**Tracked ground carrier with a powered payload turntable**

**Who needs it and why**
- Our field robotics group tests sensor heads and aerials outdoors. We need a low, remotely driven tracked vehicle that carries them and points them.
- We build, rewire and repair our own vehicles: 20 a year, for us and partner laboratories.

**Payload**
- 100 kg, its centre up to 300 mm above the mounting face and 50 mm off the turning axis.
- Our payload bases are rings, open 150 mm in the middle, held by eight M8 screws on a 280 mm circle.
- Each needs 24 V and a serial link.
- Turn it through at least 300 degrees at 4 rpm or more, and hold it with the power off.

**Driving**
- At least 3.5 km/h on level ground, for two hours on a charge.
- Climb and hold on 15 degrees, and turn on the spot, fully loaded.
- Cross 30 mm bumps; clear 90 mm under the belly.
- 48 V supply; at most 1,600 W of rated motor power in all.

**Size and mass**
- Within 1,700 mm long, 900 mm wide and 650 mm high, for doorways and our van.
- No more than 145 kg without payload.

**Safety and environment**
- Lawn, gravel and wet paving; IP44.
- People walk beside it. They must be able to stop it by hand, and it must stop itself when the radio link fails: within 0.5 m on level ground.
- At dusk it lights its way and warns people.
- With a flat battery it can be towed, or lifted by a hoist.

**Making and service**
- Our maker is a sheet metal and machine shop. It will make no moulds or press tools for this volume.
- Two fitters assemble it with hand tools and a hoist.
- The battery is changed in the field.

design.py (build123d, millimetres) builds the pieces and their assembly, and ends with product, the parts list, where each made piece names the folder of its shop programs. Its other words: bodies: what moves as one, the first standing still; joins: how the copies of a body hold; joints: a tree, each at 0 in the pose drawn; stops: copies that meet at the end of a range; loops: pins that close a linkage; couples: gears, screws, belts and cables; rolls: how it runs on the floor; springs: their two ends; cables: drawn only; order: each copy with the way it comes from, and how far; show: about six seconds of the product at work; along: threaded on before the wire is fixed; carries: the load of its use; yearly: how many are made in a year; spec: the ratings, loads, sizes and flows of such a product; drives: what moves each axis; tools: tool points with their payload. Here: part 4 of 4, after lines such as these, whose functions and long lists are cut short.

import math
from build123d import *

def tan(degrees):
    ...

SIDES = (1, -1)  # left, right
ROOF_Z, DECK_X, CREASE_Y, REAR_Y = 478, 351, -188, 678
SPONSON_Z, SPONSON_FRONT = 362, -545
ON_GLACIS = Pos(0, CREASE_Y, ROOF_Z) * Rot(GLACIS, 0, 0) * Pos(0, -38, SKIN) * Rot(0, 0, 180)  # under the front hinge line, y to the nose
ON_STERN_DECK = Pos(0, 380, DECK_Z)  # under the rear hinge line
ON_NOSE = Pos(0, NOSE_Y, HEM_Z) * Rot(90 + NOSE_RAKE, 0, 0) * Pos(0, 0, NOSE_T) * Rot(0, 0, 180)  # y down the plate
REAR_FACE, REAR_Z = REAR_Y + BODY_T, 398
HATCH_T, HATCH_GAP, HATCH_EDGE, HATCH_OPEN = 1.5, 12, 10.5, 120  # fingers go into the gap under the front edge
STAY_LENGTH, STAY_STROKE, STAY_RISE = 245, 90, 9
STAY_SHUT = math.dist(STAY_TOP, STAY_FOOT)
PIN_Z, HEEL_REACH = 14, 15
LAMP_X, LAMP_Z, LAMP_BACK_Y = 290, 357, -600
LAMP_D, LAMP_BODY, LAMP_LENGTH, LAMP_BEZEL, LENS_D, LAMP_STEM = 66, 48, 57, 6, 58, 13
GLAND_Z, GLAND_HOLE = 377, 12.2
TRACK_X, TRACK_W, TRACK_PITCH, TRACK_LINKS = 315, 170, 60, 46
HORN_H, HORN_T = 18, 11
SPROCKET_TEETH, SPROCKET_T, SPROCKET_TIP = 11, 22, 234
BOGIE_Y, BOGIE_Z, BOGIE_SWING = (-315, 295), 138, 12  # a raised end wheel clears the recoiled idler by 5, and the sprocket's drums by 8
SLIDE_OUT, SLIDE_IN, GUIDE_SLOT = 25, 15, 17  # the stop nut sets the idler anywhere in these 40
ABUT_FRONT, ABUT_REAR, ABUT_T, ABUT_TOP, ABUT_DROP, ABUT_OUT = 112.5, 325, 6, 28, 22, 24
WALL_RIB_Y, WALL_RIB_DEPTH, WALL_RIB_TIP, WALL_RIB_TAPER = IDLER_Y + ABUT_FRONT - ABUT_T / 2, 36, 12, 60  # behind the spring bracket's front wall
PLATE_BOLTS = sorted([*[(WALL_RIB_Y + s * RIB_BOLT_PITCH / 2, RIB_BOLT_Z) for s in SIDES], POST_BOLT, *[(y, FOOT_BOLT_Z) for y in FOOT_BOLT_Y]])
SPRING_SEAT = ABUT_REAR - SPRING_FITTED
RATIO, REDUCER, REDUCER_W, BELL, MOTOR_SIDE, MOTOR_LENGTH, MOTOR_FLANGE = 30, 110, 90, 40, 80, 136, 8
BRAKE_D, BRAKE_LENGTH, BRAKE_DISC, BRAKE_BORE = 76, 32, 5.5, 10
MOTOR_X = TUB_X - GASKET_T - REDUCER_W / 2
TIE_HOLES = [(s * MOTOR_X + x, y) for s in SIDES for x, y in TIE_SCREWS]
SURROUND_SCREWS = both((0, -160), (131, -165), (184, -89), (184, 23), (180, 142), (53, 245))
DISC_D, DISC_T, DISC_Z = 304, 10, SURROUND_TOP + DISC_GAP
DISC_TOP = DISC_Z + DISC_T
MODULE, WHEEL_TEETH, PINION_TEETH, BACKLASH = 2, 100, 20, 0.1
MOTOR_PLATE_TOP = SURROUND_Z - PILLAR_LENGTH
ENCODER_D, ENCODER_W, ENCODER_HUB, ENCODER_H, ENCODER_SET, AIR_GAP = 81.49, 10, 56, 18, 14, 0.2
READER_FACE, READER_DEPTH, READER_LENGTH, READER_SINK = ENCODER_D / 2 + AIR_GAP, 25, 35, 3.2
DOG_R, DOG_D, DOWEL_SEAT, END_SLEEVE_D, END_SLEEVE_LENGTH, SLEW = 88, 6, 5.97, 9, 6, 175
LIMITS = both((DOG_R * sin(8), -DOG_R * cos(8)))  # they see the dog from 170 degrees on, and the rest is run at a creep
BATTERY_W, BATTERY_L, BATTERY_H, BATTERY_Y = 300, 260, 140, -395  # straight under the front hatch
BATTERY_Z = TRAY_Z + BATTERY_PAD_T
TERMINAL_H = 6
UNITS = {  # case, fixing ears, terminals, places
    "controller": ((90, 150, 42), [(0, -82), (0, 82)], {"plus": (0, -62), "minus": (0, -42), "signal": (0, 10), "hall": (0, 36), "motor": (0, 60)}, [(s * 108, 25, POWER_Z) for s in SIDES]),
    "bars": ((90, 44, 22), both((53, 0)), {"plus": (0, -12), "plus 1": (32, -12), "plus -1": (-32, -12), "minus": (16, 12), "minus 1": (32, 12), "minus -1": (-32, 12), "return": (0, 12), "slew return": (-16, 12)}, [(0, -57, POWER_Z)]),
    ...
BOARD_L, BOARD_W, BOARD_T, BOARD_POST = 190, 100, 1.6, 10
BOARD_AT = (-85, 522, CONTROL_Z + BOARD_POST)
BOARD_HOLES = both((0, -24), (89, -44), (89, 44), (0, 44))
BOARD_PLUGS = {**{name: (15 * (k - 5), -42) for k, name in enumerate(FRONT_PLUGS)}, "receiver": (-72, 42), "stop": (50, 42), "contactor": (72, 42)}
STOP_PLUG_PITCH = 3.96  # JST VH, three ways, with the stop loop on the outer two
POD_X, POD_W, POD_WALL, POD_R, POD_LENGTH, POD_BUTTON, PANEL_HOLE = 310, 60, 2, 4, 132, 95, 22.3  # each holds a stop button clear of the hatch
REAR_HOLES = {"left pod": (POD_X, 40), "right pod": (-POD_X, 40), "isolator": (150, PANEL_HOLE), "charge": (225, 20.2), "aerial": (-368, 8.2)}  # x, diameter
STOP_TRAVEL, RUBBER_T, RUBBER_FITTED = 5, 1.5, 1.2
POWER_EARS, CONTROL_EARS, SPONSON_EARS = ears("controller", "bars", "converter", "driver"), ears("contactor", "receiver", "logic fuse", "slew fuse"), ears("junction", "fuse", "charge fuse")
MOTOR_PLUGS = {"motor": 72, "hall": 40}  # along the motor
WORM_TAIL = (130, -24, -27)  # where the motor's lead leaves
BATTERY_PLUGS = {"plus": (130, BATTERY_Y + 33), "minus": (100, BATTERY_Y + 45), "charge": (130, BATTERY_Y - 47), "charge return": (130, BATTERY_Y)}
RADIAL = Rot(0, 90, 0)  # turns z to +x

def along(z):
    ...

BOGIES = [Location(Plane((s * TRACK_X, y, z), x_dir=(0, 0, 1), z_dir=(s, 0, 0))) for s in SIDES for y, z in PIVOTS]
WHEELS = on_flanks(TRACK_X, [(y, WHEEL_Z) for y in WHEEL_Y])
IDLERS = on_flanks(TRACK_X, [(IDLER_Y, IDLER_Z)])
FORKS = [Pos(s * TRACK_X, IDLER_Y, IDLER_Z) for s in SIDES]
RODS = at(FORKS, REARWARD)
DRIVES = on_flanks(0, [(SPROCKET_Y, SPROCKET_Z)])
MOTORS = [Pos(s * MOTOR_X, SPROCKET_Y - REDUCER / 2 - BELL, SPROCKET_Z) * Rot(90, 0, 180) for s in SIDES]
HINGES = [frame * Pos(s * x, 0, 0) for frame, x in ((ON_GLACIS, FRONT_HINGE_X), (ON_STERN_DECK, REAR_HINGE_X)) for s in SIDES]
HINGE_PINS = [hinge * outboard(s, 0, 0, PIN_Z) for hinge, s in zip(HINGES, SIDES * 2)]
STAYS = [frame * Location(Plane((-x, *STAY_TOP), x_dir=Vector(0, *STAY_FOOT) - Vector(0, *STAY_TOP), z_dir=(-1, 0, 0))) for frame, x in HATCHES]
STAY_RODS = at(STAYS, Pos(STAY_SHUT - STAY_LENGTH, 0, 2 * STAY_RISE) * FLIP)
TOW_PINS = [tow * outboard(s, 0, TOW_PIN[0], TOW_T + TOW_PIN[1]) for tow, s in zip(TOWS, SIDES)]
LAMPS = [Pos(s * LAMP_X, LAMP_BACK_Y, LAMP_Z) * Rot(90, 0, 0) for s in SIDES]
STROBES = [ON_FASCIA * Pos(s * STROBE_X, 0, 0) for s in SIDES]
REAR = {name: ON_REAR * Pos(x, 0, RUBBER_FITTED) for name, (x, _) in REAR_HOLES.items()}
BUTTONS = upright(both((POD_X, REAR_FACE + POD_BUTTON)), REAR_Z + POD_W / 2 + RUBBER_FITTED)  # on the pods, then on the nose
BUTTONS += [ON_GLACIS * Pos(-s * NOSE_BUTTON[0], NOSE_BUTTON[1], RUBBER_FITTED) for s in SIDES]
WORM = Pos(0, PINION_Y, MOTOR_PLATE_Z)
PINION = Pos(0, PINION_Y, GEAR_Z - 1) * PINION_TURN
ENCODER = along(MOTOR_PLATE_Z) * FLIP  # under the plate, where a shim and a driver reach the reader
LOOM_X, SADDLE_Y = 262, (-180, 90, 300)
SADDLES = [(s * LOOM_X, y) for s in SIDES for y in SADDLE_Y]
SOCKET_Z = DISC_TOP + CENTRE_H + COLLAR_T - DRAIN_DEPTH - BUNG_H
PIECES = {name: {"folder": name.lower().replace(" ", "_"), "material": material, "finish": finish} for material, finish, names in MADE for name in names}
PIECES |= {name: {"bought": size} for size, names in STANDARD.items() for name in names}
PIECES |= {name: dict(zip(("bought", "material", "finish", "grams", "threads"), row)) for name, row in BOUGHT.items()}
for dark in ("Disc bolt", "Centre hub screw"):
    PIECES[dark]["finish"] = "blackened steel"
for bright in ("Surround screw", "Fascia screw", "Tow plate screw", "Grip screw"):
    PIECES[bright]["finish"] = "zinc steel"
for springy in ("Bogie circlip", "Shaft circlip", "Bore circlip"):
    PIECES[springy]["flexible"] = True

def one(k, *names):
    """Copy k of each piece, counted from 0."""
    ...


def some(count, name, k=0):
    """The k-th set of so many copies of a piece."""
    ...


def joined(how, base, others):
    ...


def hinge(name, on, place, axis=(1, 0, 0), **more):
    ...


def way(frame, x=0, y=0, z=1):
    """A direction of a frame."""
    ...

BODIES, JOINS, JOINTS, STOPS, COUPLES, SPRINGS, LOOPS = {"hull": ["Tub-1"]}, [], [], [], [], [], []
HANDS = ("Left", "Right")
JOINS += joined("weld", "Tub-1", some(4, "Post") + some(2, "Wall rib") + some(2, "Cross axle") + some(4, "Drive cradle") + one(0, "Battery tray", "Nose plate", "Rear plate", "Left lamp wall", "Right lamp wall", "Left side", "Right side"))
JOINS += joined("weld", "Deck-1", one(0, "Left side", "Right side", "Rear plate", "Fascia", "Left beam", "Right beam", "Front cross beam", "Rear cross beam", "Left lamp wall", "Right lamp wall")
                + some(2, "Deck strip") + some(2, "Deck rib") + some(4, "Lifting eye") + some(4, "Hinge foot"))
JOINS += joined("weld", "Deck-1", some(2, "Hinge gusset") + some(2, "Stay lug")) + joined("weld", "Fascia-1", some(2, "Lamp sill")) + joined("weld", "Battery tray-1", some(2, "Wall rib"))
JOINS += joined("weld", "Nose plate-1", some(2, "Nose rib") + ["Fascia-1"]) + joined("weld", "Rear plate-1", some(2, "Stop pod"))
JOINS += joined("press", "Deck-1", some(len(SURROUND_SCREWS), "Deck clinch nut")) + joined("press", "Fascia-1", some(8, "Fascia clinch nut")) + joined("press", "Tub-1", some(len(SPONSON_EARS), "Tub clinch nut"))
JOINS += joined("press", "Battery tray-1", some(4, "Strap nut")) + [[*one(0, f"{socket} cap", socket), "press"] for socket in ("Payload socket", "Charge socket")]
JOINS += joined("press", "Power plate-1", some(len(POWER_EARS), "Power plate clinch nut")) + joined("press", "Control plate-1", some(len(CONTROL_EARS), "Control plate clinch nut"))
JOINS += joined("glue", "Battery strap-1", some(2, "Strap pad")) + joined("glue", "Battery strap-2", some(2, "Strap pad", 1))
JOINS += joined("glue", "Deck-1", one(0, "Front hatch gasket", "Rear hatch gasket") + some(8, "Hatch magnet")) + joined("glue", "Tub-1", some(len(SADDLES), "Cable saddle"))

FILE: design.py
for k, (end, frame) in enumerate((("Front", ON_GLACIS), ("Rear", ON_STERN_DECK))):
    hatch = f"{end.lower()} hatch"
    BODIES[hatch] = [f"{end} hatch-1"] + some(2, "Hinge pad", k) + some(4, "Hatch lug", k) + some(2, "Hinge bolt", k) + some(2, "Hinge nut", k)
    BODIES[hatch] += some(2, "Hatch stiffener", k) + one(k, "Gas spring tube stud", "Stud nut")
    JOINS += joined("weld", f"{end} hatch-1", some(2, "Hinge pad", k) + some(2, "Hatch stiffener", k))
    # The gas spring lifts the hatch from 45 degrees on; in the last 10 it is past centre, and helps the magnets to keep it shut.
    JOINTS.append(hinge(hatch, "hull", frame * along(PIN_Z), way(frame, 1, 0, 0), range=[0, HATCH_OPEN], holds_by=one(k, "Gas spring tube", "Gas spring rod")))
    tube, rod = f"{hatch} stay", f"{hatch} stay rod"
    BODIES[tube], BODIES[rod] = one(k, "Gas spring tube"), one(k, "Gas spring rod")
    JOINTS += [hinge(tube, hatch, STAYS[k] * along(STAY_RISE), way(STAYS[k])),
               {**hinge(rod, tube, STAYS[k] * Pos(STAY_SHUT, 0, STAY_RISE), way(STAYS[k], 1, 0, 0), range=[STAY_LENGTH - STAY_SHUT - STAY_STROKE, STAY_LENGTH - STAY_SHUT]), "type": "slide"}]
    LOOPS.append({"between": [rod, "hull"], "at": JOINTS[-1]["at"], "axis": way(STAYS[k])})
    STOPS += [{"joint": hatch, "at": 0, "between": [f"{end} hatch-1", *one(4 * k, "Hatch magnet")]}, {"joint": hatch, "at": HATCH_OPEN, "between": one(2 * k, "Hinge pad", "Deck lug")}]
BODIES["rear hatch"] += ["Grip rail-1"] + some(2, "Grip screw") + some(2, "Grip nut")
for k in range(len(HINGES)):
    JOINS += [[*one(k, "Deck lug", "Hinge foot"), "weld"], *joined("weld", *one(k, "Hinge pad"), some(2, "Hatch lug", k))]


def wheel_on(carrier, name, k, rim, side):
    """Wheel k turns on its axle, and the track turns it."""
    hub, axle = one(k, "Wheel hub", "Wheel axle")
    BODIES[name] = [rim, hub] + some(2, "Wheel bearing outer ring", k)
    BODIES[carrier] += [axle] + some(2, "Wheel bearing inner ring", k) + some(2, "Wheel spacer", k)
    JOINS.extend(joined("press", hub, [rim] + some(2, "Wheel bearing outer ring", k)) + joined("press", axle, some(2, "Wheel bearing inner ring", k)))
    JOINTS.append(hinge(name, carrier, (WHEELS + IDLERS)[k]))
    COUPLES.append({"follows": name, "drive": f"{HANDS[side].lower()} track", "between": [rim, *one(side, "Sprocket")], "belt": f"Track-{side + 1}"})


for i, Hand in enumerate(HANDS):
    hand, side, wall, bracket = Hand.lower(), f"{Hand} side-1", f"{Hand} lamp wall-1", f"{Hand} spring bracket-1"
    JOINS += joined("weld", side, ["Rear plate-1", "Fascia-1", wall]) + joined("weld", f"{Hand} beam-1", some(2, "Post", i) + one(0, "Front cross beam", "Rear cross beam")) + joined("weld", *one(i, "Tow plate"), one(i, "Tow eye", "Tow ear"))
    JOINS += joined("weld", *one(i, "Side plate"), [bracket] + some(4, "Bogie stop pin", i)) + joined("press", bracket, one(i, "Front rod bush", "Rear rod bush"))
    JOINS += joined("press", *one(i, "Drive shaft"), some(2, "Drive bearing inner ring", i)) + joined("press", *one(i, "Shaft housing"), one(i, "Lip seal"))
    JOINS += joined("glue", *one(i, "Reducer case"), one(i, "Drive gasket") + some(4, "Drive washer", i)) + [[*one(i, "Pod plug", "Stop pod"), "press"]]

    BODIES[f"{hand} track"] = (one(i, "Sprocket", "Sprocket hub", "Hub end plate", "Hub bolt", "Drive shaft", "Bearing spacer", "Shaft circlip", "Reducer output")
                               + some(2, "Key", i) + some(2, "Drive bearing inner ring", i) + some(4, "Sprocket screw", i))
    BODIES[f"{hand} rotor"] = one(i, "Motor rotor", "Reducer input", "Brake disc")
    JOINTS += [hinge(f"{hand} track", "hull", DRIVES[i] * along(TRACK_X)), hinge(f"{hand} rotor", "hull", MOTORS[i], (0, 1, 0))]
    COUPLES.append({"follows": f"{hand} rotor", "drive": f"{hand} track", "ratio": SIDES[i] * RATIO, "between": one(i, "Reducer input", "Reducer output"), "unit": True})

    tensioner = f"{hand} tensioner"
    BODIES[tensioner] = one(i, "Idler fork", "Tension rod", "Fork screw", "Idler bolt", "Guide sleeve", "Guide screw", "Tension nut", "Tension lock nut", "Spring seat washer", "Stop sleeve", "Stop nut", "Stop lock nut")
    JOINTS.append({**hinge(tensioner, "hull", FORKS[i], (0, 1, 0), range=[0, SLIDE_IN]), "type": "slide"})  # the recoil, from where the stop nut is set
    STOPS += [{"joint": tensioner, "at": 0, "between": [*one(i, "Stop sleeve"), bracket]}, {"joint": tensioner, "at": SLIDE_IN, "between": one(i, "Idler fork", "Front rod bush")}]
    SPRINGS.append({"copy": f"Tension spring-{i + 1}", "from": [tensioner, tuple((RODS[i] * along(SPRING_SEAT)).position)], "to": ["hull", tuple((RODS[i] * along(ABUT_REAR)).position)]})
    wheel_on(tensioner, f"{hand} idler", len(WHEELS) + i, *one(i, "Idler"), i)

    for k, button in ((i, f"{hand} stop button"), (2 + i, f"{hand} nose stop button")):
        BODIES[button] = one(k, "Stop button head")
        JOINTS.append({**hinge(button, "hull", BUTTONS[k], way(BUTTONS[k], z=-1), range=[0, STOP_TRAVEL], holds_by=one(k, "Stop button", "Stop button head")), "type": "slide"})

    for b, end in enumerate(("front", "rear"), 2 * i):
        bogie = f"{hand} {end} bogie"
        BODIES[bogie] = one(b, "Bogie boss", "Grease nipple") + some(2, "Bogie cheek", b) + some(2, "Bogie bush", b) + some(4, "Axle bolt", b)
        JOINS += joined("weld", *one(b, "Bogie boss"), some(2, "Bogie cheek", b)) + joined("press", *one(b, "Bogie boss"), some(2, "Bogie bush", b))
        JOINS += [[*one(k, "Bogie buffer", "Bogie stop pin"), "glue"] for k in (2 * b, 2 * b + 1)]
        JOINTS.append(hinge(bogie, "hull", BOGIES[b], range=[-BOGIE_SWING, BOGIE_SWING], holds_by="load"))
        STOPS += [{"joint": bogie, "at": -s * BOGIE_SWING, "between": [some(2, "Bogie cheek", b)[1 - i], *one(k, "Bogie buffer")]} for k, s in enumerate(SIDES, 2 * b)]
        for k in (2 * b, 2 * b + 1):
            wheel_on(bogie, f"{hand} road wheel {k % 4 + 1}", k, *one(k, "Road wheel"), i)

BODIES["turntable"] = (one(0, "Payload disc", "Spindle", "Slewing inner ring", "Centre hub", "Cable tube", "Payload socket", "Payload socket cap", "Slew gear", "Slew dog", "Encoder ring") + some(2, "Encoder set screw")
                       + some(10, "Spindle screw") + some(3, "Disc bolt") + some(6, "Centre hub screw") + some(5, "Gear screw"))
BODIES["pinion"] = one(0, "Slew pinion", "Worm gearmotor shaft", "Pinion set screw")
BODIES["isolator"] = ["Isolator key-1"]
JOINS += [[*one(0, a, b), how] for a, b, how in (("Cable tube", "Centre hub", "press"), ("Payload socket", "Cable tube", "press"), ("Slew dog", "Slew gear", "press"), ("Slew stop pin", "Motor plate", "press"),
                                                ("Slew stop rubber", "Slew stop pin", "glue"), ("Felt seal", "Surround", "glue"), ("Battery pad", "Battery tray", "glue"))]
JOINTS += [hinge("turntable", "hull", along(DISC_Z), (0, 0, 1), range=[-SLEW, SLEW]), hinge("pinion", "hull", PINION, (0, 0, 1)),
           hinge("isolator", "hull", REAR["isolator"], (0, 1, 0), range=[0, 90], holds_by=one(0, "Isolator", "Isolator key"))]
STOPS += [{"joint": "turntable", "at": s * SLEW, "between": one(0, "Slew dog", "Slew stop rubber")} for s in SIDES]
COUPLES.append({"follows": "pinion", "drive": "turntable", "ratio": -WHEEL_TEETH / PINION_TEETH, "between": one(0, "Slew pinion", "Slew gear")})


# Order of assembly
# Screws in tapped holes take threadlocker. Screws through the skin, the surround and the spindle, the strobes' backs
# and the pods' plugs are bedded in sealant. Neither is drawn

ABOVE, BELOW, AHEAD, ASTERN = (0, 0, 1), (0, 0, -1), (0, -1, 0), (0, 1, 0)


def put(pieces, source=None, travel=30):
    return {"put": pieces, "from": source, "travel": travel} if source else {"put": pieces}


def lowered(pieces, *moves):
    """In through an opening in the deck: the moves lead from the place to under the opening."""
    return {"put": pieces, "path": [*moves, (0, 0, 330)]}


def group(name, *steps):
    return {"group": name, "steps": list(steps)}


def wheel_group(k, rim, side):
    out, back = (side, 0, 0), (-side, 0, 0)
    bearing = lambda n: one(2 * k + n, "Wheel bearing inner ring", "Wheel bearing outer ring")
    return group(f"wheel {k + 1}", put([rim]), put(one(k, "Wheel hub"), out, 100), put(bearing(0), out), put(one(k, "Wheel axle"), back, 120), put(bearing(1), back),
                 put(one(2 * k, "Wheel spacer"), out), put(one(2 * k + 1, "Wheel spacer"), back))

def side_steps(i):
    """One side's running gear and drive."""
    s, hand = SIDES[i], HANDS[i].lower()
    out, back = (s, 0, 0), (-s, 0, 0)
    nuts, buffers, inward = some(len(PLATE_BOLTS), "Side plate nut", i), some(4, "Bogie buffer", i), (-s * 100, 0, 0)
    drive_bearing = lambda n: one(2 * i + n, "Drive bearing inner ring", "Drive bearing outer ring")
    steps = [
        group(f"{hand} side plate", put(one(i, "Side plate")), put([f"{HANDS[i]} spring bracket-1"] + some(4, "Bogie stop pin", i), out),
              put(one(i, "Front rod bush", "Rear rod bush"), AHEAD),
              *[put([piece], BELOW, 50) for piece in one(i, "Tension spring", "Spring seat washer", "Tension nut", "Tension lock nut")],
              put(one(i, "Tension rod"), AHEAD, 340), *[put([piece], ASTERN, 100) for piece in one(i, "Stop sleeve", "Stop nut", "Stop lock nut")],
              put(one(i, "Idler fork"), AHEAD), put(one(i, "Fork screw"), AHEAD),
              wheel_group(len(WHEELS) + i, f"Idler-{i + 1}", s), put([f"@wheel {len(WHEELS) + i + 1}"], AHEAD, 120),
              put(one(i, "Idler bolt"), out), put(one(i, "Guide sleeve"), ABOVE, 40), put(one(i, "Guide screw"), back, 70)),
        put([f"@{hand} side plate"], out, 200), put(some(len(PLATE_BOLTS), "Side plate bolt", i), out, 22),
        lowered(nuts[:3], inward, (0, 0, 60)), lowered(nuts[3:5], inward, (0, 0, 90), (0, -200, 0)),
        lowered(nuts[5:6], inward, (0, 0, 60), (0, -100, 0)), lowered(nuts[6:], (-s * 16, 0, 0), (0, 0, 60), (0, 200, 0)),
        put(one(i, "Track guide"), out, 200), put(some(2, "Track guide bolt", i), out, 100), lowered(some(2, "Track guide nut", i), inward),
        group(f"{hand} gearmotor", put(one(i, "Reducer case", "Reducer output", "Reducer input")), put(one(i, "Motor stator", "Motor rotor"), AHEAD, 40), put(some(4, "Motor screw", i), AHEAD),
              put(one(i, "Brake body", "Brake disc"), AHEAD), put(some(3, "Brake screw", i), AHEAD, 50), put(one(i, "Drive gasket"), out), put(some(4, "Drive washer", i), out)),
        lowered([f"@{hand} gearmotor"], (-s * 5, 0, 0), (0, 0, 20), (s * (5 - MOTOR_X), 0, 0), (0, -402, 0)),
        group(f"{hand} shaft", put(one(i, "Drive shaft")), put(drive_bearing(1), back, 130), put(one(i, "Bearing spacer", "Outer spacer"), back, 120), put(drive_bearing(0), back, 90), put(one(i, "Shaft circlip"), back, 70),
              put(one(i, "Shaft housing"), out, 130), put(one(i, "Bore circlip"), back, 70), put(one(i, "Lip seal"), out, 50), put(some(2, "Key", i), AHEAD)),
        put([f"@{hand} shaft"], out, 100), put(some(4, "Housing screw", i), out, 40),
        put(one(i, "Sprocket hub"), out, 50), put(one(i, "Sprocket"), out, 70), put(some(4, "Sprocket screw", i), out), put(one(i, "Hub end plate"), out), put(one(i, "Hub bolt"), out),
        # With the bogies off and the idler drawn in by its stop nut, the endless band has 120 of slack, and is looped over sprocket and idler.
        {"put": one(i, "Track"), "in_place": "wound"},
        put([buffers[0], buffers[-1]], out, 160)]  # the end wheels will cover these
    for b in (2 * i, 2 * i + 1):
        wheels = [step for k in (2 * b, 2 * b + 1) for step in (wheel_group(k, f"Road wheel-{k + 1}", s), put([f"@wheel {k + 1}"], BELOW, 120), put(one(2 * k, "Axle bolt"), out), put(one(2 * k + 1, "Axle bolt"), back))]
        steps += [group(f"bogie {b + 1}", put(one(b, "Bogie boss")), put(one(2 * b, "Bogie cheek"), (1, 0, 0)), put(one(2 * b + 1, "Bogie cheek"), (-1, 0, 0)),
                        put(one(2 * b, "Bogie bush"), out), put(one(2 * b + 1, "Bogie bush"), back), put(one(b, "Grease nipple"), ABOVE), *wheels),
                  {"put": [f"@bogie {b + 1}"], "path": [(0, 9 * SIDES[b % 2], HORN_H + 3), (s * 160, 0, 0)]},  # over the horns, and down on to the track
                  put(one(2 * b + 1, "Bogie shim"), ABOVE, 40), put(one(b, "Bogie pin"), out, 210), put(one(b, "Bogie pin bolt"), AHEAD, 50), put(one(b, "Bogie pin nut"), ASTERN, 15),
                  put(one(2 * b, "Bogie shim"), out), put(one(b, "Bogie circlip"), out)]
    return steps + [put(buffers[1:-1], out, 160)]


def nose_steps(i):
    """One side's headlamp and tow point."""
    s, pin, nose = SIDES[i], way(TOW_PINS[i]), way(ON_NOSE)
    return [lowered(one(i, "Cable gland"), (0, 80, 0), (-s * 80, 0, 0)), put(one(i, "Gland nut"), AHEAD, 15),
            put([f"{HANDS[i]} lamp bracket-1"], BELOW, 60), lowered(some(2, "Bracket screw", i), (-s * 80, 0, 0), (0, 150, 0)), put(some(2, "Bracket nut", i), (s, 0, 0)),
            put(one(i, "Headlamp", "Headlamp lens"), AHEAD, 80), put(one(i, "Headlamp nut"), ASTERN, 15),
            group(f"tow point {i + 1}", put(one(i, "Tow plate")), put(one(i, "Tow eye", "Tow ear"), nose), put(one(i, "Tow pin"), pin, 60), put(one(i, "Tow pin nut"), way(TOW_PINS[i], z=-1))),
            put([f"@tow point {i + 1}"], nose), put(some(4, "Tow plate screw", i), nose), lowered(some(4, "Tow plate nut", i), way(ON_NOSE, z=-14), (s * 40, 170, 0))]


def hatch_steps(k, end, frame, *more):
    # The gas spring's free end is snapped on to its stud last, with the hatch open
    up = way(frame)
    steps = [put([f"{end} hatch gasket-1"] + some(4, "Hatch magnet", k), up),
             group(f"{end} hatch", put([f"{end} hatch-1"]), put(some(2, "Hinge pad", k), up), put(some(4, "Hatch lug", k), up), put(some(2, "Hatch stiffener", k), way(frame, z=-1)),
                   put(one(k, "Gas spring tube stud", "Gas spring tube", "Gas spring rod"), way(STAYS[k])), put(one(k, "Stud nut"), way(STAY_RODS[k])), *more),
             put(one(k, "Gas spring rod stud"), way(STAY_RODS[k])), lowered(one(2 + k, "Stud nut"), way(STAYS[k], z=10), (0, -70, 12), way(STAY_RODS[k], z=50)),
             put([f"@{end} hatch"], way(frame, 0, 1, 0.3), 60)]
    for n in (2 * k, 2 * k + 1):
        steps += [put(one(n, "Hinge bolt"), way(HINGE_PINS[n]), 32), put(one(n, "Hinge nut"), way(HINGE_PINS[n], z=-1))]
    return steps


ORDER = [
    put(["Tub-1"]), put(some(len(SPONSON_EARS), "Tub clinch nut"), BELOW), put(some(2, "Cross axle"), (1, 0, 0), 480), put(some(4, "Drive cradle"), ABOVE),
    group("battery tray", put(["Battery tray-1"]), put(some(4, "Strap nut"), BELOW)), put(["@battery tray"], ABOVE, 210), put(some(2, "Wall rib"), ABOVE, 210),
    put(some(4, "Post"), ABOVE, 170), put(one(0, "Left beam", "Right beam"), ABOVE),
    put(one(0, "Front cross beam", "Rear cross beam"), ABOVE),
    put(["Nose plate-1"], AHEAD, 60), put(some(2, "Nose rib"), way(ON_NOSE)), put(["Rear plate-1"], ASTERN), put(some(2, "Stop pod"), ASTERN), put(one(0, "Left lamp wall", "Right lamp wall"), ABOVE),
    group("fascia", put(["Fascia-1"]), put(some(8, "Fascia clinch nut") + some(2, "Lamp sill"), ASTERN)), put(["@fascia"], AHEAD),
    put(["Left side-1"], (1, 0, 0), 60), put(["Right side-1"], (-1, 0, 0), 60),
    group("deck", put(["Deck-1"]), put(some(len(SURROUND_SCREWS), "Deck clinch nut") + some(2, "Hinge gusset") + some(2, "Stay lug"), BELOW),
          put(some(2, "Deck strip") + some(2, "Deck rib") + some(4, "Lifting eye") + some(4, "Hinge foot"), ABOVE), put(some(4, "Deck lug"), ABOVE)),
    put(["@deck"], ABOVE, 120),
    *nose_steps(0), *nose_steps(1),
    put(["Strobe-1", "Blue strobe lens-1"], AHEAD), put(["Strobe-2", "Red strobe lens-1"], AHEAD), put(["Name plate-1"], AHEAD), put(some(2, "Name plate bar"), AHEAD), put(some(8, "Fascia screw"), AHEAD),
    put(some(8, "Standoff"), ABOVE, 380), put(some(8, "Standoff screw"), BELOW),
    put(one(0, "Nose junction", "Main fuse") + ["Branch fuse-3"], ABOVE, 120), put(some(len(SPONSON_EARS), "Junction screw"), ABOVE),
    *[lowered(one(k, "Cable saddle"), (0, 0, 10), (0, 20, 0), (-x, 0, 0), (0, -y, 0)) for k, (x, y) in enumerate(SADDLES)],
    *side_steps(0), *side_steps(1), put(["Drive tie-1"], ABOVE, 230), put(some(len(TIE_HOLES), "Tie bolt"), ABOVE),
    put(some(2, "Switch gasket"), ABOVE), put(some(2, "Switch gasket", 1), way(ON_GLACIS)), *[put(one(k, "Stop button", "Stop button head"), way(place), 60) for k, place in enumerate(BUTTONS)],
    *[lowered(one(2 + i, "Switch nut"), way(BUTTONS[2 + i], z=-46), (-s * 115, 0, 0)) for i, s in enumerate(SIDES)],
    {"put": some(2, "Switch nut"), "path": [(0, 0, -46), (0, 60, 0)]}, put(some(2, "Pod plug"), ASTERN),
    put(["Switch gasket-5"] + one(0, "Socket gasket", "Aerial gasket"), ASTERN),
    put(one(0, "Isolator", "Isolator key"), ASTERN, 60), put(one(0, "Charge socket", "Aerial"), ASTERN),
    lowered(["Switch nut-5", "Socket nut-1"], (0, -60, 0)), lowered(["Aerial nut-1"], (0, -60, 0), (150, 0, 0)), put(["Charge socket cap-1"], ASTERN),
    group("power plate", put(["Power plate-1"]), put(some(len(POWER_EARS), "Power plate clinch nut"), BELOW),
          put(some(2, "Track controller") + one(0, "Distribution block", "Converter", "Turntable driver"), ABOVE), put(some(len(POWER_EARS), "Power unit screw"), ABOVE)),
    put(["@power plate"], ABOVE, 360), put(some(4, "Plate screw"), ABOVE),
    group("control plate", put(["Control plate-1"]), put(some(len(CONTROL_EARS), "Control plate clinch nut"), BELOW),
          put(one(0, "Contactor", "Receiver") + some(2, "Branch fuse") + some(len(BOARD_HOLES), "Board post"), ABOVE), put(some(len(CONTROL_EARS), "Control unit screw"), ABOVE),
          put(some(len(BOARD_HOLES), "Board post screw"), BELOW), put(["Control board-1"], ABOVE), put(some(len(BOARD_HOLES), "Board screw"), ABOVE)),
    put(["@control plate"], ABOVE, 120), put(some(4, "Plate screw", 1), ABOVE),
    put(["Battery pad-1"], ABOVE, 320), put(["Battery-1"], ABOVE, 320),
    *[group(f"strap {k + 1}", put(one(k, "Battery strap")), put(some(2, "Strap pad", k), BELOW)) for k in range(2)],
    put(["@strap 1"], ABOVE, 320), put(["@strap 2"], ABOVE, 320), put(some(4, "Strap screw"), ABOVE),
    group("turntable", put(["Surround-1"]), put(["Ring seat-1"] + some(4, "Pillar"), BELOW), put(some(10, "Seat screw"), ABOVE), put(["Felt seal-1"], ABOVE),
          put(one(0, "Slewing outer ring", "Slewing inner ring"), BELOW), put(some(10, "Outer ring screw"), BELOW), put(["Spindle-1"], ABOVE), put(some(10, "Spindle screw"), ABOVE),
          group("slew gear", put(["Slew gear-1"]), put(["Slew dog-1"], BELOW)), put(["@slew gear"], BELOW), put(some(5, "Gear screw"), BELOW), put(["Payload disc-1"], ABOVE),
          group("centre hub", put(["Centre hub-1"]), put(["Cable tube-1"], ABOVE, 130), put(["Payload socket-1"], ABOVE), put(["Payload socket cap-1"], ABOVE)), put(["@centre hub"], ABOVE, 120),
          put(some(6, "Centre hub screw") + some(3, "Disc bolt"), ABOVE), put(["Encoder ring-1"], BELOW), put(["Encoder set screw-1"], (1, 0, 0)), put(["Encoder set screw-2"], AHEAD),
          group("slew drive", put(["Motor plate-1"]), put(["Slew stop pin-1"], ABOVE), put(["Slew stop rubber-1"], ABOVE), put(one(0, "Worm gearmotor", "Worm gearmotor shaft"), BELOW, 50), put(some(4, "Gearmotor screw"), ABOVE),
                put(["Slew pinion-1"], ABOVE), put(["Pinion set screw-1"], way(PINION * RADIAL)),
                put(some(2, "Limit switch"), BELOW), put(some(2, "Limit switch nut"), BELOW, 40)),
          put(["@slew drive"], BELOW, 60), put(some(4, "Pillar screw"), BELOW), put(["Encoder reader-1"], BELOW), put(some(2, "Reader screw"), BELOW)),
    put(["Surround gasket-1"], ABOVE), put(some(len(SURROUND_SCREWS), "Surround washer"), ABOVE), put(["@turntable"], ABOVE, 130), put(some(len(SURROUND_SCREWS), "Surround screw"), ABOVE),
    *hatch_steps(0, "Front", ON_GLACIS),
    *hatch_steps(1, "Rear", ON_STERN_DECK, put(["Grip rail-1"], BELOW), put(some(2, "Grip screw"), ABOVE), put(some(2, "Grip nut"), BELOW)),
]


# Cables


def terminal(unit, name, k=0):
    (_, _, height), _, terminals, places = UNITS[unit]
    return Vector(places[k]) + (*terminals[name], height + TERMINAL_H)


def plug(name):
    return Vector(BOARD_AT) + (*BOARD_PLUGS[name], BOARD_T)


def pole(name):
    return Vector(*BATTERY_PLUGS[name], BATTERY_Z + BATTERY_H + 2 * TERMINAL_H)


def spot(frame, *point):
    return (frame * Pos(*point)).position


def over(point, z):
    return Vector(point.X, point.Y, z)


def cable(d, colour, *corners, last="hull"):
    """Straight runs between corners, with bends of a little over three diameters."""
    points = [Vector(p) for p in corners]
    ways = [(b - a).normalized() for a, b in zip(points, points[1:])]
    through = [(points[0], ways[0])]
    for corner, before, after in zip(points[1:], ways, ways[1:]):
        lead = max(3.4 * d * tan(before.get_angle(after) / 2), d)
        through += [(corner - before * lead, before), (corner + after * lead, after)]
    return {"d": d, "finish": f"{colour} rubber", "through": [["hull", tuple(p), tuple(w)] for p, w in through] + [[last, tuple(points[-1]), tuple(ways[-1])]]}


def arch(d, colour, start, z, *rest, low=None):
    """From a terminal up to height z, across, and down on to another from height low."""
    return cable(d, colour, start, over(start, z), *rest[:-1], over(rest[-1], low or z), rest[-1])


LOOM_Z, TRUNK_Z, TRUNK_Y = SPONSON_Z + 8, 425, 420
MAIN, HEAVY, LIGHT = 6.5, 5, 3.5  # single cores of 10 and 6 mm2; signal cable or 0.75 mm2 pair


def from_board(name, *corners, **more):
    start = plug(name)
    return cable(LIGHT, "grey", start, over(start, TRUNK_Z), (start.X, TRUNK_Y, TRUNK_Z), *corners, **more)


def down_to(point, z):
    return over(point, z), point


def ahead_of(point, length=25):
    return point - (0, length, 0), point


def strobe_back(i):
    return spot(STROBES[i], 0, 0, -6)


def out_of_pod(i, lead, y):
    """From a stop button's terminal, through the rear plate and down to the sponson."""
    start = spot(BUTTONS[i], 5 * lead, 0, -47)
    return start, over(start, start.Z - 9), (start.X, REAR_Y + 20, REAR_Z - 10), (start.X, REAR_Y - 10, REAR_Z - 10), (start.X, y, LOOM_Z)


STOP_LOOM = LOOM_X + 10.6  # the outermost place in the saddles


def under_nose_button(i, lead):
    """From a nose button's terminal, back over the sponson."""
    start = spot(BUTTONS[2 + i], 5 * lead, 0, -47)
    return start, spot(BUTTONS[2 + i], 5 * lead, 0, -57), (start.X, -290, 376)


def to_charge_socket(x, pin):
    return (x - 50, -275, LOOM_Z), (x, -250, LOOM_Z), (x, 570, LOOM_Z), *ahead_of(spot(REAR["charge"], 3 * pin, 0, -16))


CABLES = [
    arch(MAIN, "red", pole("plus"), 415, terminal("fuse", "in")),
    cable(MAIN, "red", *down_to(terminal("fuse", "out"), 415)[::-1], (LOOM_X + 6, -270, 415), (LOOM_X + 6, -215, LOOM_Z), (LOOM_X + 6, 350, LOOM_Z), (LOOM_X + 6, 430, 425), (225, 550, 425), (155, 570, 425),
          *ahead_of(spot(REAR["isolator"], 5, 0, -47))),
    cable(MAIN, "red", *down_to(terminal("contactor", "in"), 464)[::-1], (142, 566, 464), *ahead_of(spot(REAR["isolator"], -5, 0, -47))),
    arch(MAIN, "red", terminal("contactor", "out"), 464, (105, 420, 464), (105, 330, 315), (45, 60, 315), (45, -57, 315), terminal("bars", "plus"), low=315),
    arch(MAIN, "black", pole("minus"), 342, (100, -250, 342), (100, -150, 280), terminal("bars", "minus"), low=280),
    arch(3, "red", terminal("contactor", "tap"), 452, terminal("logic fuse", "rear")),
    arch(3, "red", terminal("logic fuse", "front"), 440, (45, 420, 440), (45, 330, 305), terminal("converter", "plus"), low=305),
    arch(3, "black", terminal("bars", "return"), 190, terminal("converter", "minus")),
    arch(3, "red", terminal("contactor", "branch"), 452, terminal("slew fuse", "rear")),
    arch(3, "red", terminal("slew fuse", "front"), 425, (190, 420, 425), (190, 330, 345), (-28, 200, 345), terminal("driver", "plus"), low=225),
    arch(3, "black", terminal("bars", "slew return"), 188, terminal("driver", "minus")),
    arch(3, "red", pole("charge"), 400, terminal("charge fuse", "front")),
    cable(3, "red", *down_to(terminal("charge fuse", "rear"), 400)[::-1], (LOOM_X - 53, -420, 400), *to_charge_socket(LOOM_X - 3, 1)),
    cable(3, "black", *down_to(pole("charge return"), LOOM_Z)[::-1], (LOOM_X - 60, WALL_RIB_Y + 25, LOOM_Z), *to_charge_socket(LOOM_X - 10, -1)),
    cable(LIGHT, "black", *down_to(terminal("driver", "motor"), 300)[::-1], (158, 96, 340), spot(WORM, *WORM_TAIL) + (28, 0, 0), spot(WORM, *WORM_TAIL)),
    from_board("supply", *down_to(terminal("converter", "out"), 240)),
    from_board("slew", *down_to(terminal("driver", "signal"), 240)),
    from_board("encoder", (-130, 100, 400), spot(ENCODER, -130, 0, ENCODER_W / 2), spot(ENCODER, -READER_FACE - READER_DEPTH - 4, 0, ENCODER_W / 2)),
    from_board("payload", (-70, 300, 335), (60, 90, 335), (60, 0, 335), (0, 0, 335), (0, 0, SOCKET_Z), last="turntable"),  # a slack loop, then up the axis
    from_board("lamps", (-LOOM_X, 360, LOOM_Z), (-LOOM_X, -230, LOOM_Z), (-LOOM_X, -280, 400), *down_to(terminal("junction", "in"), 400)),
    arch(LIGHT, "grey", plug("contactor"), 456, terminal("contactor", "coil")),
    arch(LIGHT, "grey", plug("receiver"), 432, terminal("receiver", "bus")),
    *[cable(2, "yellow", *out_of_pod(i, -s, 645), (plug("stop").X + s * 5, 645, LOOM_Z), (plug("stop").X + s * 5, 600, 420), *down_to(plug("stop") + (s * STOP_PLUG_PITCH, 0, 0), 420)) for i, s in enumerate(SIDES)],
    *[cable(2, "yellow", *out_of_pod(i, s, 635), (s * (POD_X + 5), 380, LOOM_Z), (s * STOP_LOOM, 340, LOOM_Z), (s * STOP_LOOM, -205, LOOM_Z), *under_nose_button(i, s)[::-1]) for i, s in enumerate(SIDES)],
    cable(2, "yellow", *under_nose_button(0, -1), (330, -240, 425), (-330, -240, 425), *under_nose_button(1, 1)[::-1]),  # behind the battery's way out
    cable(2.5, "black", *down_to(terminal("receiver", "aerial"), 420)[::-1], (-215, 620, 405), (REAR_HOLES["aerial"][0], 620, 405), *ahead_of(spot(REAR["aerial"], 0, 0, -12))),
]
for i, s in enumerate(SIDES):
    hand, motor_top = HANDS[i].lower(), -MOTOR_SIDE / 2 - 12
    lamp, lamp_plug, strobe_plug = spot(LAMPS[i], 0, 0, -LAMP_STEM), terminal("junction", f"lamp {s}"), terminal("junction", f"strobe {s}")
    to_gland = [(-190, lamp_plug.Y, 400), (-190, -570, GLAND_Z), (190, -570, GLAND_Z), (195, -500, GLAND_Z)] if s > 0 else [(-LAMP_X, lamp_plug.Y, 400)]
    CABLES += [
        arch(HEAVY, "red", terminal("bars", f"plus {s}"), 206, terminal("controller", "plus", i)),
        arch(HEAVY, "black", terminal("bars", f"minus {s}"), 206, terminal("controller", "minus", i)),
        arch(9, "orange", terminal("controller", "motor", i), 296, (s * 120, 320, 296), spot(MOTORS[i], 0, motor_top, MOTOR_PLUGS["motor"])),
        arch(4, "grey", terminal("controller", "hall", i), 280, (s * 80, 75, 280), (s * 80, 403, 280), spot(MOTORS[i], 0, motor_top, MOTOR_PLUGS["hall"])),
        from_board(f"{hand} track", (s * 60, 280, 262), (s * 60, 50, 262), *down_to(terminal("controller", "signal", i), 262)),
        from_board(f"{hand} brake", *down_to(spot(MOTORS[i], 0, -BRAKE_D / 2, MOTOR_LENGTH + 18), 320)),
        from_board(f"{hand} limit", (plug(f"{hand} limit").X, 300, 350), (plug(f"{hand} limit").X, -90 + s * 30, 350), *down_to(Vector(*LIMITS[i], MOTOR_PLATE_TOP - 34), 350)),
        cable(LIGHT, "black", *down_to(lamp_plug, 400)[::-1], *to_gland, (s * LAMP_X, -500, GLAND_Z),
              (s * LAMP_X, SPONSON_FRONT - 14, GLAND_Z), lamp + (0, 10, 0), lamp),
        cable(3, "black", *down_to(strobe_plug, 398)[::-1], (-199 + s * 2, strobe_plug.Y - 10, 398), (-199 + s * 2, -490, 366), (-182 + s * 8, -605 + s * 8, 351), strobe_back(i) + (0, 46 + s * 8, 0), strobe_back(i)),
    ]


def travel(turns):
    """Each turn of the sprockets lays a pitch of track for each tooth."""
    return {"left track": 360 * turns, "right track": 360 * turns, "roll": SPROCKET_TEETH * TRACK_PITCH * turns}


product = {
    "name": "Tracked carrier robot with payload turntable",
    "yearly": 20,
    "pieces": PIECES,
    "bodies": BODIES,
    "joins": JOINS,
    "joints": JOINTS,
    "stops": STOPS,
    "couples": COUPLES,
    "springs": SPRINGS,
    "loops": LOOPS,
    "rolls": {"along": AHEAD, "wheels": []},
    "drives": [
        *[{"joint": f"{hand.lower()} track", "by": one(i, "Motor stator", "Motor rotor"), "rated": 65, "peak": 130, "speed": 600, "brake": True} for i, hand in enumerate(HANDS)],
        {"joint": "turntable", "by": one(0, "Worm gearmotor", "Worm gearmotor shaft"), "rated": 30, "peak": 60, "speed": 30, "brake": False},
    ],
    "tools": [{"on": "Payload disc-1", "at": (0, 0, DISC_TOP), "payload_kg": 100}],
    "carries": [{"on": ["Payload disc-1"], "newtons": 1000}],
    # 48 V, 78 A peak: battery, the 80 A fuse beside it, isolator, contactor, distribution block (10 mm2); from there two track controllers
    #   (6 mm2, 37 A peak each; a phase cable and a Hall cable to each motor). A 5 A fuse after the contactor feeds the turntable driver (24 V 4 A peak to the worm gearmotor).
    # 24 V, 5 A: converter, fed by a 5 A fuse ahead of the contactor, to the control board; limit switches, and the payload socket (switched, fused, with RS-232).
    # 24 V through all four stop buttons in series, 1.5 A: contactor coil and both brakes. Any button cuts all three drives and applies the brakes without software.
    #   The board switches them low by way of a hardware watchdog, which drops them 0.2 s after the receiver's run pulses or the microcontroller's heartbeat end.
    # 12 V, 2 A: on the board; headlamps and strobes by way of the nose junction.
    # 5 V, 0.5 A: on the board; microcontroller, receiver and turntable encoder.
    # The charge socket, for a 4 A charger, leads by a 5 A fuse beside the battery to its management board.
    "cables": CABLES,
    "order": ORDER,
    "show": [
        {"light": True, "seconds": 0.4},
        {"move": travel(1), "seconds": 1.5},
        {"move": {"turntable": SLEW}, "seconds": 2},
        {"move": {"turntable": -60, **travel(0)}, "seconds": 2},
        {"move": {"front hatch": HATCH_OPEN, "rear hatch": HATCH_OPEN}, "seconds": 1},
    ],
    "spec": {"grams": 145000, "size": [800, 1500, 550], "volts": 48, "watts": 1600, "ip": 44},
}
